**Product**
A metal-cased braking resistor for small variable frequency drives.

**Who needs it and why**
- Makers of 400 V drives up to 0.75 kW, and the panel builders who fit them.
- A motor that is slowed quickly feeds energy back into the drive. The resistor turns it into heat before the drive trips.

**Electrical duty**
- 750 ohm, within 5%, as the drive's brake circuit requires.
- 760 V DC while braking, for up to 10 s at a time, at 3% duty.
- 150 W continuous on the drive's heat sink at 70 °C. The customer applies thermal compound.
- Withstands 2,500 V AC to the case for 60 s.

**Fit**
- Space on the heat sink: 210 x 50 mm, 15 mm high.
- Fixed by two M4 screws (ISO 7045, with washers) at 170 mm pitch.
- The heat sink also has M4 earth holes on a 164 x 20 mm rectangle about the same centre.
- Nothing may stand proud of the mounting face.
- The brake terminals lie beyond one end of the space. Both leads leave at that end and reach 200 mm from the case. The terminals take 1 mm² wire.
- Mass at most 250 g, the limit of the drive's vibration approval at this place.

**Safety and environment**
- Industrial cabinet, no forced air, occasional condensation.
- All exposed metal of the case is earthed through its fixings, even on a painted heat sink.
- No bare live metal outside except the lead tips.
- Each lead holds a 40 N pull.

**Business**
- 50,000 a year.
- Factory cost at most €4.00.
- Replaced whole; no repair is expected.

The designer's answer:

**What the drive does to the resistor**

- Braking: 760 V / 750 ohm = 1.01 A, which is 770 W. Ten seconds of it is 7.7 kJ.
- Continuous: √(150 W / 750 ohm) = 0.45 A.
- The pulse has to be stored. The continuous power has to be conducted into the heat sink. Both happen beside an earthed case.

**Design decisions**

1. **Bury the wire in cement.** The resistance wire weighs only 1.8 g, so it stores about 0.8 J/K. On its own it would gain some 950 K in the first second of braking. Alumina-silica cement round every turn takes up the pulse: 7,700 J / (192 g x 0.9 J/gK) warms the whole body by about 45 K on average. The cement also carries the heat outwards and fixes the turns.

2. **Wind on a flat bar, not a round rod.** Within 15 mm of height, after roof, floor, terminal bands and 3.1 mm of insulation on each side, a round core could be about 6.4 mm thick. The 12.2 m of wire would then need some 600 turns. Even in the longest body that fits between the screws, bare turns would lie about 0.03 mm apart. A steatite bar of 28 x 3 mm takes the same wire in 203 turns over 100 mm. The pitch is 0.49 mm and the gap 0.34 mm, at 3.7 V between turns.

3. **0.15 mm nickel-chromium wire.** One turn is 59.9 mm long and has 3.69 ohm, so 203 turns give 750 ohm. The wire sheds 770 W / 57 cm² = 13 W/cm² while braking. A 0.12 mm wire would be shorter and have to shed 26 W/cm². A 0.2 mm wire would need 360 turns with gaps under 0.08 mm.

4. **Bring the current back through the core.** Both leads leave at one end, so the far end of the winding needs a way back. A wire beside the core, with 5.5 mm on each side of it, would widen the 45.6 mm case by about 6 mm, to more than the 50 mm there is. Instead, the core has two 1 mm bores. One carries a 0.8 mm return wire behind 1 mm of steatite. The other anchors a short terminal pin. The near band sits 5 mm back from the core's end, which leaves 6 mm of creepage to the return wire's bore.

5. **Mica between cement and case.** Cement is porous and may crack. A 0.3 mm mica liner covers the roof and another the floor, so no crack leads straight to either. With the element centred, the least distance from live metal is 3.1 mm to the roof and 3.5 mm to the base plate. The 2.8 mm of cement under the roof liner bears 5.1 kV at 1.8 kV/mm, against a test peak of 3.5 kV. I take 5.5 mm as the creepage for sealed parts at 760 V. In a pan 42 mm wide, the shortest way that crosses no mica is that long only while the element is centred. If the spacers lie against one side wall and the core against the same side of its seats, the element is 0.8 mm off centre and 4.7 mm is left. The pan is therefore 43.6 mm wide, with base plate, liners and spacers to match, which leaves 4.7 + 0.8 = 5.5 mm. The voltage test has to include that case, but can't prove creepage.

6. **Draw the case from one sheet.** An extruded sleeve would have to be cut 182 mm long, lose 16 mm of roof and walls at each end to leave feet, and get two end caps. The cost target speaks against those extra steps and pieces. A pan drawn from 1 mm aluminium 3003 has closed ends and both ears in one piece. Steel for pan and base plate would add about 84 g (16.5 cm³ x 5.1 g/cm³) to the 192 g and miss the mass limit. Ten shallow ribs stiffen the roof and add a little area.

7. **Close it with a plate that sits flush.** A 0.8 mm aluminium base plate passes the heat to the sink. Its long edges turn up by 25° and seat on the flare inside the pan's rim. That leaves room below them for eight staked lugs, which end 0.06 mm above the mounting face. The lugs hold the cement block, so its bond isn't relied on.

8. **Let the ceramics locate each other.** A steatite spacer on each core end centres the element until the cement sets. Its stops meet the far wall or two legs on the lead bush. The total end play is 0.6 mm. That is less than the bush's 1.5 mm nose and the spacers' 4 mm seats, so nothing can come out of place.

9. **Weld the hot joints and crimp only the leads.** Stainless bands grip the core and take the wire ends by spot welding. Nickel splices are crimped on the leads, and their flat tongues are welded to pin and return wire. Each lead's braid runs through 5.5 mm of cement. A 40 N pull spreads over 54 mm², or 0.75 N/mm².

10. **Earth through the screws.** The pan is anodised, which insulates, so both faces of the ears stay bare. The screw heads then bond the case even on a painted sink. The base plate touches only the pan's rim, so the flare and lugs there stay bare too. Open slots 5 mm wide accept scatter in the screw pitch. Four 4.2 mm holes match the earth holes.

**How each piece is made**

- Shell: blank, draw, restrike with the ribs, trim, pierce, anodise with ears and rim masked. This asks for one thickness and generous corner radii.
- Base plate: blank and turn up the lips.
- Liners: steel-rule die, so a plain outline.
- Core: extrude, fire, cut to length. One section throughout.
- Bush and spacers: dry-press and fire. No undercuts along the pressing, and play for 1% scatter.
- Bands: stamp and form slack, then draw tight on the core.
- Pin and return wire: cut from one stock wire.
- Splices: cut from tube and press one end flat.
- Cement: pour into the upturned pan, vibrate, strike off level with a rebate under each lip, cure at 150 °C.

**Bought in**

- 1 mm² silicone leads with glass braid, tips stripped and tinned.
- Coil, resistance wire, stainless wire, nickel tube, mica sheet, cement, silicone.

**Order of assembly**

1. Slide the bands on the core, draw them tight and weld their laps.
2. Wind the wire, weld its ends and measure the resistance.
3. Insert pin and return wire, weld them to the tabs, and slip on the spacers.
4. Lay the shell open side up. Bed the roof liner and the bush in silicone.
5. Lower in the element.
6. Push the leads, with splices crimped on, through the bush and weld the tongues from the open side.
7. Pour, strike off and cure the cement. Seal it with silicone resin, but keep the rim clean.
8. Bed the second liner and the base plate, press the plate flush and stake the rim.
9. Test.

**Check against the brief**

- 750 ohm within 5%: 750 ohm by calculation; each winding is to be measured.
- 760 V for 10 s: to be tested. At 3% duty the mean is 770 W x 0.03 = 23 W, under the continuous 150 W.
- 150 W at 70 °C: to be tested. I estimate 200 to 215 °C at the wire.
- 2,500 V AC: to be tested.
- Space: met, 182 x 45.6 x 12.8 mm in 210 x 50 x 15 mm.
- Screws at 170 mm and earth holes at 164 x 20 mm: met.
- Nothing proud of the mounting face: met as drawn; to be checked after staking.
- Leads: met, both at one end, 1 mm², about 240 mm free. Less 16 mm over the ear, that is 224 mm against 200 mm.
- Mass: met, about 192 g of the 250 g allowed (cement 95, aluminium 45, steatite 35, the rest mostly mica and leads).
- Condensation: to be tested.
- Earthing of shell and base plate: to be measured.
- No bare live metal but the tips: met, the splices start 8 mm inside the end wall, buried in cement.
- 40 N on each lead: to be tested.
- 50,000 a year: not shown; the cycle times of winding, welding and curing have to be worked out.
- €4.00: not costed. The drawn pan, the extruded core, and the bands, spacers and splices that each serve in two places keep cost down.

**Trade-offs I accept, and one I don't yet**

- Without thermal compound it runs about 45 K hotter, by estimate, and must be derated. Off the heat sink it is good for roughly a third of its rating.
- Aluminium grows about 0.3 mm more than the cement over the pan's length. The silicone beds let roof and plate slide.
- The leads leave towards the near fixing screw, only 5.9 mm apart, and have to be held aside while it is tightened.
- There is no thermal switch. If the brake transistor fails shorted, an overload relay in one of the resistor's leads, set to the continuous 0.45 A, has to switch off the drive's supply. Whether it trips before the case overheats is to be tested. This hazard I don't accept yet: a 400 V supply would put about 565 V on the resistor, so 425 W without end. The buyer has still to confirm that the relay will be fitted; without it, or if it trips too late, a thermal switch must be added.

design.py (build123d, millimetres) builds the pieces and their assembly, and ends with product, the parts list, where each made piece names the folder of its shop programs. Its other words: bodies: what moves as one, the first standing still; joins: how the copies of a body hold; flexible: thin and springy; order: each copy with the way it comes from, and how far; stands: false if it is held, hung or bolted down; mounted: what a wall, door or bench holds; set: formed after fitting; part_of: the larger machine; in_place: wound, tied or threaded where it sits; yearly: how many are made in a year; spec: the ratings, loads, sizes and flows of such a product; tools: tool points with their payload; harnesses: wires and cables with their ends, holds and runs, cut to length.

FILE: design.py
"""Aluminium-housed braking resistor, 150 W, 750 ohm: a wire-wound element potted in a drawn pan."""
from functools import cache
from math import pi, sqrt

from build123d import *


OHMS, WATTS = 750, 150  # the watts hold on the drive's heat sink, with thermal compound under the base plate
BUS_VOLTS = 760  # while braking: 1 A and 770 W, for 10 s at most
AMPS = round(sqrt(WATTS / OHMS), 2)  # without end

# Shell; z = 0 is its mounting face
SHEET = 1
LENGTH, WIDTH = 182, 45.6
EAR_ROOT, EAR_TIP, EAR_R = 76, 20, 1
PAN_LENGTH, PAN_WIDTH, PAN_HEIGHT = 150, 43.6, 12.4
CORNER_R, SHOULDER_R, FOOT_R = 4.5, 3.5, 0.8
RIBS, RIB_PITCH, RIB_RUN, RIB_HEIGHT, RIB_R = 10, 4, 132, 0.4, 2.6
SCREW_PITCH, SLOT = 170, 5  # open slots for M4 screws (ISO 7045) with washers
HOLE, HOLE_PITCH = 4.2, (164, 20)  # for an M4 earth screw, through a lug on top of the ear into the sink
WINDOW, WINDOW_R = (16, 7), 1.5
AXIS = 5.5
ROOF = PAN_HEIGHT - SHEET
WALL = SHEET - PAN_LENGTH / 2  # inside of the end wall with the window

# Base plate and mica liners
PLATE, PLATE_LENGTH, PLATE_FLAT, PLATE_R = 0.8, 148.5, 39.9, 5
LIP, LIP_ANGLE = 1.2, 25  # its long edges turn up and seat on the flare of the rim
STAKES, STAKE_PITCH, STAKE_WIDTH = 4, 40, 5  # along each side
STAKE, LUG = 0.5, 0.3  # depth of a notch and reach of its lug, and the lug's thickness
MICA, MICA_SIZE, MICA_R = 0.3, (143, 37.6), 4
BED = 0.2  # silica-filled silicone fills this gap, laid wet between cement and mica to take up their scatter
CEMENT_LEVEL = PLATE + MICA + BED
REBATE, REBATE_DEPTH = 1.5, 0.3  # along both sides of the cement, so that its seal clears the lips

# Leads and their bush
LEAD, LEAD_PITCH, STRANDS, STRIPPED = 3.1, 9, 1.1, 5
PLAY, WIDE_PLAY = 0.3, 0.8  # of the fired pieces, which stray 1%: on small sizes and across the pan
BUSH_NOSE, BUSH_BORE, BUSH_EDGE = 1.5, 3.5, 0.5
BUSH_BACK = 2.5  # flange behind the wall
SPLICE, SPLICE_WALL, BARREL, TONGUE, SPLICE_START = 2, 0.25, 4, 3.6, -66

# Element
CORE_LENGTH, CORE_WIDTH, CORE_THICK, CORE_BORE, CORE_START = 120, 28, 3, 1, -53.5
STRIP, BAND_WIDTH, BAND_SETBACK, BAND_LAP, LAP_GAP = 0.3, 4, 5, 6, 0.02
TAB_WIDTH, TAB_HOLE = 4, 0.9
WIRE, RESISTIVITY = 0.15, 1.09e-3  # NiCr 80/20, ohm mm
WIRE_OFF, WIRE_LAP = 1, 8  # from band to first turn, and the length of wire that lies on the band's face
ROD, ROD_PROUD, PIN_DEPTH = 0.8, 0.4, 4  # terminal pin and return wire
SPACER_THICK, SPACER_MOUTH, STOP = 4, 18, 4
FOOT_PLAY = 0.8  # the spacers' feet end short of the cement's face and its rebates, also in a shallow pan
END_PLAY = 0.3  # at each end of the element; with all scatter it stays under the bush's nose and the spacers' seats

CORE_END = CORE_START + CORE_LENGTH
CORE_AXIS = AXIS + SPLICE_WALL + ROD / 2  # pin and return wire lie on the splices' tongues
STOP_LENGTH = -WALL - CORE_END - END_PLAY
FLANGE = (CORE_WIDTH + STOP, 2 * (AXIS - CEMENT_LEVEL))
LEG_END = CORE_START - STOP_LENGTH - END_PLAY - WALL
WINDING_START = BAND_SETBACK + BAND_WIDTH + WIRE_OFF
WOUND_LENGTH = CORE_LENGTH - 2 * WINDING_START
FLAT, RISE = CORE_WIDTH - CORE_THICK, (CORE_THICK + WIRE) / 2
OHMS_A_TURN = RESISTIVITY * (2 * FLAT + 2 * pi * RISE) / (pi * WIRE**2 / 4)
TURNS = round(OHMS / OHMS_A_TURN)
PITCH = WOUND_LENGTH / TURNS
SPLICE_TAPER, TONGUE_WIDTH = 1.2 * SPLICE, pi * (SPLICE - SPLICE_WALL) / 2 + SPLICE_WALL
SPLICE_LENGTH = BARREL + SPLICE_TAPER + TONGUE
ROD_START = SPLICE_START + SPLICE_LENGTH - TONGUE
PIN_LENGTH = CORE_START + PIN_DEPTH - ROD_START
RETURN_LENGTH = CORE_END + 2 * STRIP + ROD_PROUD - ROD_START
SIDES = (-LEAD_PITCH / 2, LEAD_PITCH / 2)

# Places in the shell
BUSH_AT = Location((WALL, 0, AXIS))
CORE_AT = Location((CORE_START, 0, CORE_AXIS))
ENDS_AT = [CORE_AT, Location((CORE_END, 0, CORE_AXIS), (0, 0, 180))]
WINDING_AT = CORE_AT * Location((WINDING_START, 0, 0))
PIN_AT, RETURN_AT = (Location((ROD_START, y, CORE_AXIS)) for y in SIDES)
SPLICES_AT = [Location((SPLICE_START, y, AXIS)) for y in SIDES]
LIP_ROOT = Location((PLATE_FLAT / 2, PLATE / 2), LIP_ANGLE)  # in the section
LIP_TIP = LIP_ROOT * Pos(LIP)
LINERS_AT = [Location((0, 0, z)) for z in (ROOF - MICA, PLATE)]

LIFT, LOW = LEAD + 0.4, LEAD / 2
BURIED, FREE = 3.5, 244.5  # lengths of lead before and after the cement's grip
LAYS = [[(-92, 0, 10), (-107, 15, 10), (-109, 32, 8), (-94, 47, 5), (-68, 51, 2.5), (-25, 37, LOW), (14, 7, LOW), (39, -25, LOW)],
        [(-92, 8, 8.5), (-106, 18, 6), (-107, 33, 2.5), (-92, 42, LOW), (-68, 45, LOW), (-25, 33, LOW), (11, -4, LOW), (37, -44, LOW)]]
TIP_WAY, TIP_DROOP = -56, 12
TIPS_AT = [Pos(lay[-1]) * Rot(Z=TIP_WAY) * Rot(Y=TIP_DROOP) for lay in LAYS]


@cache
def pan_form(depth):
    """All that lies under the drawn sheet's outside (depth 0) or inside (depth SHEET), before trimming."""
    flange, radius = SHEET - depth, RIB_R - depth
    with BuildPart() as rib:
        with BuildSketch():
            SlotCenterToCenter(RIB_RUN, 2 * radius)
            split(bisect_by=Plane.XZ)
        revolve(axis=Axis.X)
        split(bisect_by=Plane.XY.offset(radius / 2))
    with BuildPart() as form:
        with BuildSketch(Plane.XY.offset(flange)):
            Rectangle(LENGTH + 4 * PAN_HEIGHT, WIDTH + 4 * PAN_HEIGHT)
        extrude(amount=-PAN_HEIGHT)
        with BuildSketch(Plane.XY.offset(flange)):
            RectangleRounded(PAN_LENGTH - 2 * depth, PAN_WIDTH - 2 * depth, CORNER_R - depth)
        extrude(amount=ROOF)
        fillet(form.faces().filter_by(Plane.XY).sort_by(Axis.Z)[1].inner_wires()[0].edges(), FOOT_R + depth)
        fillet(form.edges().group_by(Axis.Z)[-1], SHOULDER_R - depth)
        with Locations((0, 0, PAN_HEIGHT + RIB_HEIGHT - RIB_R)), GridLocations(0, RIB_PITCH, 1, RIBS):
            add(rib.part)
    return form.part


def make_shell(staked=True):
    """Drawn pan with two ears, bare on both faces: the fixing screws earth it, and a ring lug goes on top, under a screw's head.
    The rim's flare and lugs are bare too, and earth the base plate."""
    with BuildPart() as shell:
        add(pan_form(0))
        add(pan_form(SHEET), mode=Mode.SUBTRACT)
        with BuildSketch() as trim:
            ear = [(EAR_ROOT, -WIDTH / 2), (LENGTH / 2, -EAR_TIP / 2), (LENGTH / 2, EAR_TIP / 2), (EAR_ROOT, WIDTH / 2)]
            Polygon(*ear, *[(-x, -y) for x, y in ear], align=None)
            with GridLocations(LENGTH, 0, 2, 1):
                SlotCenterToCenter(LENGTH - SCREW_PITCH, SLOT, mode=Mode.SUBTRACT)
            corners = trim.vertices().group_by(lambda v: abs(v.X))
            fillet(corners[0] + corners[-1], EAR_R)
            with GridLocations(*HOLE_PITCH, 2, 2):
                Circle(HOLE / 2, mode=Mode.SUBTRACT)
        extrude(amount=2 * PAN_HEIGHT, both=True, mode=Mode.INTERSECT)
        with BuildSketch(Plane.YZ.offset(WALL)), Locations((0, AXIS)):
            RectangleRounded(*WINDOW, WINDOW_R)
        extrude(amount=2 * SHEET, both=True, mode=Mode.SUBTRACT)
        if staked:  # a chisel notches the rim from below and pushes a lug over the base plate's lip
            stations = [Plane.YZ.offset(p.position.X) for p in GridLocations(STAKE_PITCH, 0, STAKES, 1)]
            with BuildSketch(*stations):
                with Locations(LIP_TIP * Pos(0, -(PLATE + LUG) / 2)):
                    Rectangle(2 * STAKE, LUG)
                mirror(about=Plane.YZ)
            extrude(amount=STAKE_WIDTH / 2, both=True)
            with BuildSketch(*stations), GridLocations(WIDTH - 2 * FOOT_R, 0, 2, 1):
                RegularPolygon(STAKE, 4)
            extrude(amount=STAKE_WIDTH / 2, both=True, mode=Mode.SUBTRACT)
    return shell.part


def make_base_plate():
    """Shuts the pan flush with the ears: it locks the cement in, and is the face that passes the heat to the sink."""
    half = [LIP_ROOT.position, LIP_TIP.position]
    with BuildPart() as plate:
        with BuildSketch(Plane.YZ):
            with BuildLine():
                FilletPolyline(*[(-p.X, p.Y) for p in reversed(half)], *half, radius=1.5 * PLATE)
            trace(line_width=PLATE)
        extrude(amount=PLATE_LENGTH / 2, both=True)
        with BuildSketch():
            RectangleRounded(PLATE_LENGTH, PLATE_FLAT + 2 * LIP, PLATE_R)
        extrude(amount=PAN_HEIGHT, mode=Mode.INTERSECT)
    return plate.part


def make_liner():
    """Mica between the cement and the roof or base plate: no crack or pore leads straight from live metal to the case."""
    with BuildPart() as liner:
        with BuildSketch():
            RectangleRounded(*MICA_SIZE, MICA_R)
        extrude(amount=MICA)
    return liner.part


def stops():
    """The section of a spacer's stops and of the bush's legs."""
    with GridLocations(CORE_WIDTH, 0, 2, 1):
        RectangleRounded(STOP, STOP, STOP / 4)


def make_bush():
    """The nose fills the window and the flange, at x = 0, laps it all round. Two legs meet the near spacer's stops,
    so that the bush stops the element and the element keeps the bush in its window."""
    with BuildPart() as bush:
        with BuildSketch(Plane.YZ):
            RectangleRounded(*FLANGE, WINDOW_R)
        extrude(amount=BUSH_BACK)
        fillet(bush.edges().group_by(Axis.X)[0], BUSH_EDGE)
        with BuildSketch(Plane.YZ.offset(BUSH_BACK)):
            stops()
        extrude(amount=LEG_END - BUSH_BACK)
        with BuildSketch(Plane.YZ):
            RectangleRounded(*(size - PLAY for size in WINDOW), WINDOW_R)
        extrude(amount=-BUSH_NOSE)
        with BuildSketch(Plane.YZ), GridLocations(LEAD_PITCH, 0, 2, 1):
            Circle(BUSH_BORE / 2)
        extrude(amount=BUSH_BACK, both=True, mode=Mode.SUBTRACT)
        mouths = bush.edges().filter_by(GeomType.CIRCLE).filter_by(lambda edge: edge.is_closed)
        fillet(mouths.group_by(Axis.X)[0], BUSH_EDGE)
    return bush.part


def core_section(over=0, mode=Mode.ADD):
    SlotOverall(CORE_WIDTH + 2 * over, CORE_THICK + 2 * over, mode=mode)


def make_core(stock=0):
    """One bore leads the return wire back, the other anchors the terminal pin."""
    with BuildPart() as core:
        with BuildSketch(Plane.YZ.offset(-stock)):
            core_section()
            with GridLocations(LEAD_PITCH, 0, 2, 1):
                Circle(CORE_BORE / 2, mode=Mode.SUBTRACT)
        extrude(amount=CORE_LENGTH + 2 * stock)
    return core.part


def wire_end():
    """It lies on the band's face and slants down to the first turn, at x = 0."""
    on_band = [(-WIRE_OFF - BAND_WIDTH / 2, -WIRE_LAP, RISE + STRIP), (WIRE - WIRE_OFF, 0, RISE + STRIP)]
    with BuildLine() as end:
        FilletPolyline(*on_band, (0, WIRE_LAP, RISE), (0, FLAT / 2, RISE), radius=WIRE_OFF)
    return end.wire()


def wire_path():
    with BuildLine() as turn:
        down = TangentArc((0, FLAT / 2, RISE), (PITCH / 2, FLAT / 2, -RISE), tangent=(0, 1, 0))
        under = Line(down @ 1, (PITCH / 2, -FLAT / 2, -RISE))
        up = TangentArc(under @ 1, (PITCH, -FLAT / 2, RISE), tangent=under % 1)
        Line(up @ 1, (PITCH, FLAT / 2, RISE))
    turns = [Pos(n * PITCH) * edge for n in range(TURNS) for edge in turn.edges()]
    return Wire([*wire_end().edges(), *turns[:-1], *(Pos(WOUND_LENGTH) * Rot(Z=180) * wire_end()).edges()])


def wire_along(path, diameter):
    with BuildPart() as wire:
        with BuildSketch(Plane(path @ 0, z_dir=path % 0)):
            Circle(diameter / 2)
        sweep(path=path)
    return wire.part


def make_winding():
    """One spaced layer of resistance wire, 203 turns for 750 ohm; each end laps on to a band and is spot welded there."""
    return wire_along(wire_path(), WIRE)


def make_band(slack=0):
    """Wraps the core, whose end is at x = 0, and laps over itself; slid on with slack, it is drawn tight and the lap is welded.
    The tab turns up in front of one bore and is the band's stop."""
    side, low = FLAT / 2 + slack / 2, -CORE_THICK / 2
    under, over = low - STRIP / 2, STRIP / 2 - low + slack
    with BuildPart() as band:
        with BuildSketch(Plane.YZ.offset(BAND_SETBACK)):
            with BuildLine():
                base = Line((-side, under), (side, under))
                inner = JernArc(base @ 0, -(base % 0), (over - under) / 2, -180)
                Line(inner @ 1, (side, over))
                outer = JernArc(base @ 1, base % 1, (over + STRIP + LAP_GAP - under) / 2, 180)
                Line(outer @ 1, (side - BAND_LAP + (2 + pi) * slack, (outer @ 1).Y))
            trace(line_width=STRIP)
        extrude(amount=BAND_WIDTH)
        with BuildSketch(Plane.XZ.offset(LEAD_PITCH / 2)) as tab:
            inner, outer = (-STRIP, low), (-2 * STRIP, low - STRIP)
            Polygon((BAND_SETBACK, low), inner, (inner[0], -low), (outer[0], -low), outer, (BAND_SETBACK, low - STRIP), align=None)
            fillet(tab.vertices().sort_by_distance(inner)[0], STRIP)
            fillet(tab.vertices().sort_by_distance(outer)[0], 2 * STRIP)
        extrude(amount=TAB_WIDTH / 2, both=True)
        with BuildSketch(Plane.YZ), Locations((SIDES[0], 0)):
            Circle(TAB_HOLE / 2)
        extrude(amount=-2 * STRIP, mode=Mode.SUBTRACT)
    return band.part


def rod(diameter, length):
    with BuildPart() as piece:
        with BuildSketch(Plane.YZ):
            Circle(diameter / 2)
        extrude(amount=length)
    return piece.part


def make_pin():
    return rod(ROD, PIN_LENGTH)


def make_return_wire():
    """Of ferritic stainless steel, which grows nearly as the hot core does and so spares its weld."""
    return rod(ROD, RETURN_LENGTH)


def make_splice():
    """A tube that is crimped on the lead. Its other end is pressed shut: a stop for the strands, and a tongue to weld on."""
    with BuildPart() as splice:
        with BuildSketch(Plane.YZ.offset(BARREL)):
            Circle(SPLICE / 2)
        with BuildSketch(Plane.YZ.offset(BARREL + SPLICE_TAPER)):
            Rectangle(TONGUE_WIDTH, 2 * SPLICE_WALL)
        loft()
        extrude(splice.faces().sort_by(Axis.X)[-1], amount=TONGUE)
        with BuildSketch(Plane.YZ):  # the barrel without the crimp's indent
            Circle(SPLICE / 2)
            Circle(SPLICE / 2 - SPLICE_WALL, mode=Mode.SUBTRACT)
        extrude(amount=BARREL)
    return splice.part


def make_lead_tip():
    """The bought lead's stripped and tinned end."""
    return rod(STRANDS, STRIPPED)


def make_spacer(loose=True):
    """Stands on the roof's liner and holds a core end off roof and side walls. The core butts on two stops, which meet the far wall
    or the bush's legs; tab and cement pass through its mouth."""
    play, wide_play, foot_play = (PLAY, WIDE_PLAY, FOOT_PLAY) if loose else (0, 0, 0)
    with BuildPart() as spacer:
        with BuildSketch(Plane.YZ) as outline:
            with Locations((0, ROOF - MICA - CORE_AXIS)):
                Rectangle(PAN_WIDTH - 2 * SHEET - wide_play, ROOF - MICA - CEMENT_LEVEL - foot_play, align=(Align.CENTER, Align.MAX))
            fillet(outline.vertices().group_by(Axis.Y)[-1], SHOULDER_R - SHEET)
            SlotOverall(CORE_WIDTH + wide_play, CORE_THICK + play, mode=Mode.SUBTRACT)
            Rectangle(SPACER_MOUTH, 2 * CORE_AXIS, align=(Align.CENTER, Align.MAX), mode=Mode.SUBTRACT)
        extrude(amount=SPACER_THICK)
        with BuildSketch(Plane.YZ):
            stops()
        extrude(amount=-STOP_LENGTH)
    return spacer.part


def make_filling():
    """Alumina-silica cement (good to 1200 C), poured into the upturned pan and sealed with silicone resin."""
    with BuildPart() as end_room:  # what a spacer, a band and a wire end take, with the crevices round them
        add(make_spacer(loose=False))
        with BuildSketch(Plane.YZ), Locations((0, ROOF - CORE_AXIS)):
            Rectangle(PAN_WIDTH, SHOULDER_R, align=(Align.CENTER, Align.MAX))
        extrude(amount=SPACER_THICK)
        add(make_band())
        with BuildSketch(Plane.YZ.offset(BAND_SETBACK)):
            core_section(STRIP + 2 * LAP_GAP)
        extrude(amount=BAND_WIDTH)
        with BuildSketch(Plane.YZ), Locations((SIDES[0], 0)):
            Rectangle(TAB_WIDTH, CORE_THICK)
        extrude(amount=-STRIP)
        add(Pos(WINDING_START) * wire_along(wire_end(), 2 * WIRE))
        with BuildSketch(Plane.YZ.offset(-STOP_LENGTH)):
            stops()
        extrude(amount=-END_PLAY)
    with BuildPart() as splice_room:
        add([make_splice(), rod(SPLICE, BARREL)])
        with BuildSketch(Plane.YZ.offset(BARREL)):
            Rectangle(TONGUE_WIDTH, SPLICE)
        extrude(amount=SPLICE_TAPER)
    buried = [BUSH_AT * make_bush(), PIN_AT * make_pin(), RETURN_AT * make_return_wire()]
    buried += [end * end_room.part for end in ENDS_AT] + [place * splice_room.part for place in SPLICES_AT]
    buried += [Pos(WALL, y, AXIS) * rod(LEAD, SPLICE_START - WALL) for y in SIDES]
    with BuildPart() as filling:
        add(pan_form(SHEET))
        split(bisect_by=Plane.XY.offset(CEMENT_LEVEL))
        split(bisect_by=Plane.XY.offset(ROOF - MICA), keep=Keep.BOTTOM)
        with BuildSketch(Plane.XY.offset(CEMENT_LEVEL)), GridLocations(0, PAN_WIDTH - 2 * SHEET, 1, 2):
            Rectangle(PAN_LENGTH, 2 * REBATE)
        extrude(amount=REBATE_DEPTH, mode=Mode.SUBTRACT)
        with BuildSketch(Plane.YZ.offset(CORE_START)), Locations((0, CORE_AXIS)):
            core_section()
        extrude(amount=CORE_LENGTH, mode=Mode.SUBTRACT)
        with BuildSketch(Plane.YZ.offset(CORE_START + BAND_SETBACK)), Locations((0, CORE_AXIS)):
            core_section(WIRE)  # one room for the turns and the cement slip that beds them
        extrude(amount=CORE_LENGTH - 2 * BAND_SETBACK, mode=Mode.SUBTRACT)
        with BuildSketch(Plane.YZ.offset(WALL)):
            Rectangle(FLANGE[0], 2 * ROOF)  # the bush's flange with its bed of silicone
        extrude(amount=BUSH_BACK, both=True, mode=Mode.SUBTRACT)
        for piece in buried:
            add(piece, mode=Mode.SUBTRACT)
    return filling.part


def harness(n):
    y, lay, way = SIDES[n - 1], LAYS[n - 1], Vector(1, 0, 0).rotate(Axis.Z, TIP_WAY)
    curve = Edge.make_spline([(WALL - BUSH_NOSE, y, LIFT + AXIS), *lay], tangents=[(-1, 0, 0), way], scale=False)
    points = [[round(v, 2) for v in curve @ (k / 50)] for k in range(1, 50)]
    return {"name": f"Lead {n}", "after": f"Lead tip-{n}",
            "ends": {"splice": {"on": ("Terminal pin-1", "Return wire-1")[n - 1], "drawn": f"Splice-{n}", "by": "ferrule",
                                "at": [SPLICE_START, y, LIFT + AXIS], "out": [-1, 0, 0]},
                     "tip": {"drawn": f"Lead tip-{n}", "by": "open", "at": list(lay[-1]), "out": list(-way)}},
            "holds": {"cement": {"by": "Filling-1", "after": "Filling-1", "at": [WALL + BUSH_BACK + 1, y, LIFT + AXIS], "along": [-1, 0, 0]}},
            "runs": [{"via": ["splice", BURIED, "cement", FREE, *points, "tip"], "cover": "white braid", "dressed": True}],
            "wires": [[f"B{n}", "splice.1", "tip.1", "1 mm2 white silicone 1000 V", AMPS]]}


if __name__ == "__main__":
    up = Location((0, 0, LIFT))
    band, spacer, splice, liner, lead_tip = make_band(), make_spacer(), make_splice(), make_liner(), make_lead_tip()
    assembly = Compound(children=[
        up * make_shell(),  # Shell-1
        up * make_base_plate(),  # Base plate-1
        *[up * place * liner for place in LINERS_AT],  # Liner
        up * BUSH_AT * make_bush(),  # Lead bush-1
        up * CORE_AT * make_core(),  # Core-1
        up * WINDING_AT * make_winding(),  # Winding-1
        *[up * end * band for end in ENDS_AT],  # Terminal band
        up * PIN_AT * make_pin(),  # Terminal pin-1
        up * RETURN_AT * make_return_wire(),  # Return wire-1
        *[up * place * splice for place in SPLICES_AT],  # Splice
        *[up * end * spacer for end in ENDS_AT],  # Spacer
        up * make_filling(),  # Filling-1
        *[tip * lead_tip for tip in TIPS_AT],  # Lead tip
    ])

product = {
    "name": "Aluminium-housed braking resistor, 150 W, 750 ohm",
    "yearly": 50000,
    "pieces": {
        # drawn from soft 3003-O coil, which the dies harden to about H14; ears and rim are masked from the anodising
        "Shell": {"folder": "shell", "material": "aluminium 3003-H14", "finish": "#d6d4ca anodised aluminium", "set": True},
        "Base plate": {"folder": "base_plate", "material": "aluminium 3003-H14", "finish": "aluminium"},
        "Liner": {"folder": "liner", "material": "mica sheet", "finish": "#b9b0a0 mica"},
        "Lead bush": {"folder": "bush", "material": "ceramic steatite", "finish": "#ece8dc ceramic"},
        "Core": {"folder": "core", "material": "ceramic steatite", "finish": "#ece8dc ceramic"},
        "Winding": {"folder": "winding", "material": "nichrome", "finish": "steel", "flexible": True},
        "Terminal band": {"folder": "band", "material": "stainless steel 304", "finish": "stainless steel", "set": True},
        "Terminal pin": {"folder": "pin", "material": "stainless steel 430", "finish": "stainless steel"},
        "Return wire": {"folder": "return_wire", "material": "stainless steel 430", "finish": "stainless steel"},
        "Splice": {"folder": "splice", "material": "nickel alloy 200", "finish": "nickel"},
        "Spacer": {"folder": "spacer", "material": "ceramic steatite", "finish": "#ece8dc ceramic"},
        # the silicone seal is its coat of paint
        "Filling": {"folder": "filling", "material": "cement", "finish": "#e4e0d6 paint"},
        "Lead tip": {"bought": "stripped, tinned end of the 1 mm2 lead", "material": "copper", "finish": "tin"},
    },
    "bodies": {"resistor": ["Shell-1"]},
    "joins": [
        ["Terminal band-1", "Core-1", "crimp"], ["Terminal band-2", "Core-1", "crimp"],
        # lapped on the bands' faces and welded with parallel-gap electrodes
        ["Winding-1", "Terminal band-1", "weld"], ["Winding-1", "Terminal band-2", "weld"],
        # laser spots; the splices' are made through the pan's open side
        ["Terminal pin-1", "Terminal band-1", "weld"], ["Return wire-1", "Terminal band-2", "weld"],
        ["Splice-1", "Terminal pin-1", "weld"], ["Splice-2", "Return wire-1", "weld"],
        # bedded in silicone (good to 260 C), which also fills the ribs and stops the wet cement at the window
        ["Lead bush-1", "Shell-1", "glue"], ["Liner-1", "Shell-1", "glue"], ["Liner-2", "Base plate-1", "glue"], ["Liner-2", "Filling-1", "glue"],
        # the cement bonds where it sets
        *[["Filling-1", copy, "glue"] for copy in ("Shell-1", "Lead bush-1", "Core-1", "Winding-1", "Spacer-1", "Spacer-2")],
        # staked while a flat platen holds the plate flush
        ["Shell-1", "Base plate-1", "stake"],
    ],
    "order": [
        {"group": "element", "steps": [
            {"put": ["Core-1"]},
            {"put": ["Terminal band-1"], "from": [-1, 0, 0], "travel": 15},
            {"put": ["Terminal band-2"], "from": [1, 0, 0], "travel": 15},
            {"put": ["Winding-1"], "in_place": "wound"},
            {"put": ["Terminal pin-1"], "from": [-1, 0, 0], "travel": 10},
            {"put": ["Return wire-1"], "from": [1, 0, 0], "travel": 135},
            {"put": ["Spacer-1"], "from": [-1, 0, 0], "travel": 20},
            {"put": ["Spacer-2"], "from": [1, 0, 0], "travel": 10},
        ]},
        {"put": ["Shell-1"]},  # it lies open side up from here on
        {"put": ["Liner-1"], "from": [0, 0, -1], "travel": 15},
        {"put": ["Lead bush-1"], "path": [[4, 0, 0], [0, 0, -15]]},
        {"put": ["@element"], "from": [0, 0, -1], "travel": 20},
        # each lead, with its splice crimped on, is pushed in through the bush from outside
        {"put": ["Splice-1", "Splice-2", "Lead tip-1", "Lead tip-2"], "from": [-1, 0, 0], "travel": 40},
        {"put": ["Filling-1"], "in_place": "poured"},
        {"put": ["Liner-2"], "from": [0, 0, -1], "travel": 10},
        {"put": ["Base plate-1"], "from": [0, 0, -1], "travel": 10},
    ],
    "harnesses": [harness(1), harness(2)],
    "stands": False,
    "mounted": ["Shell-1"],
    "part_of": "variable frequency drive",
    "spec": {"volts": BUS_VOLTS, "watts": WATTS, "amps": AMPS, "ohms": OHMS, "watts_lost": WATTS,
             "cooling": "AN, on the drive's heat sink with thermal compound",
             "grams": 192, "size": [LENGTH, None, None], "hot": {"Winding-1": 250}, "mates": [["Shell-1", f"holes {SCREW_PITCH}"]],
             "swap": {"pull": [0, 0, 1], "grip": "Shell-1", "release": "two M4 screws", "live": False, "tools": True}},
}
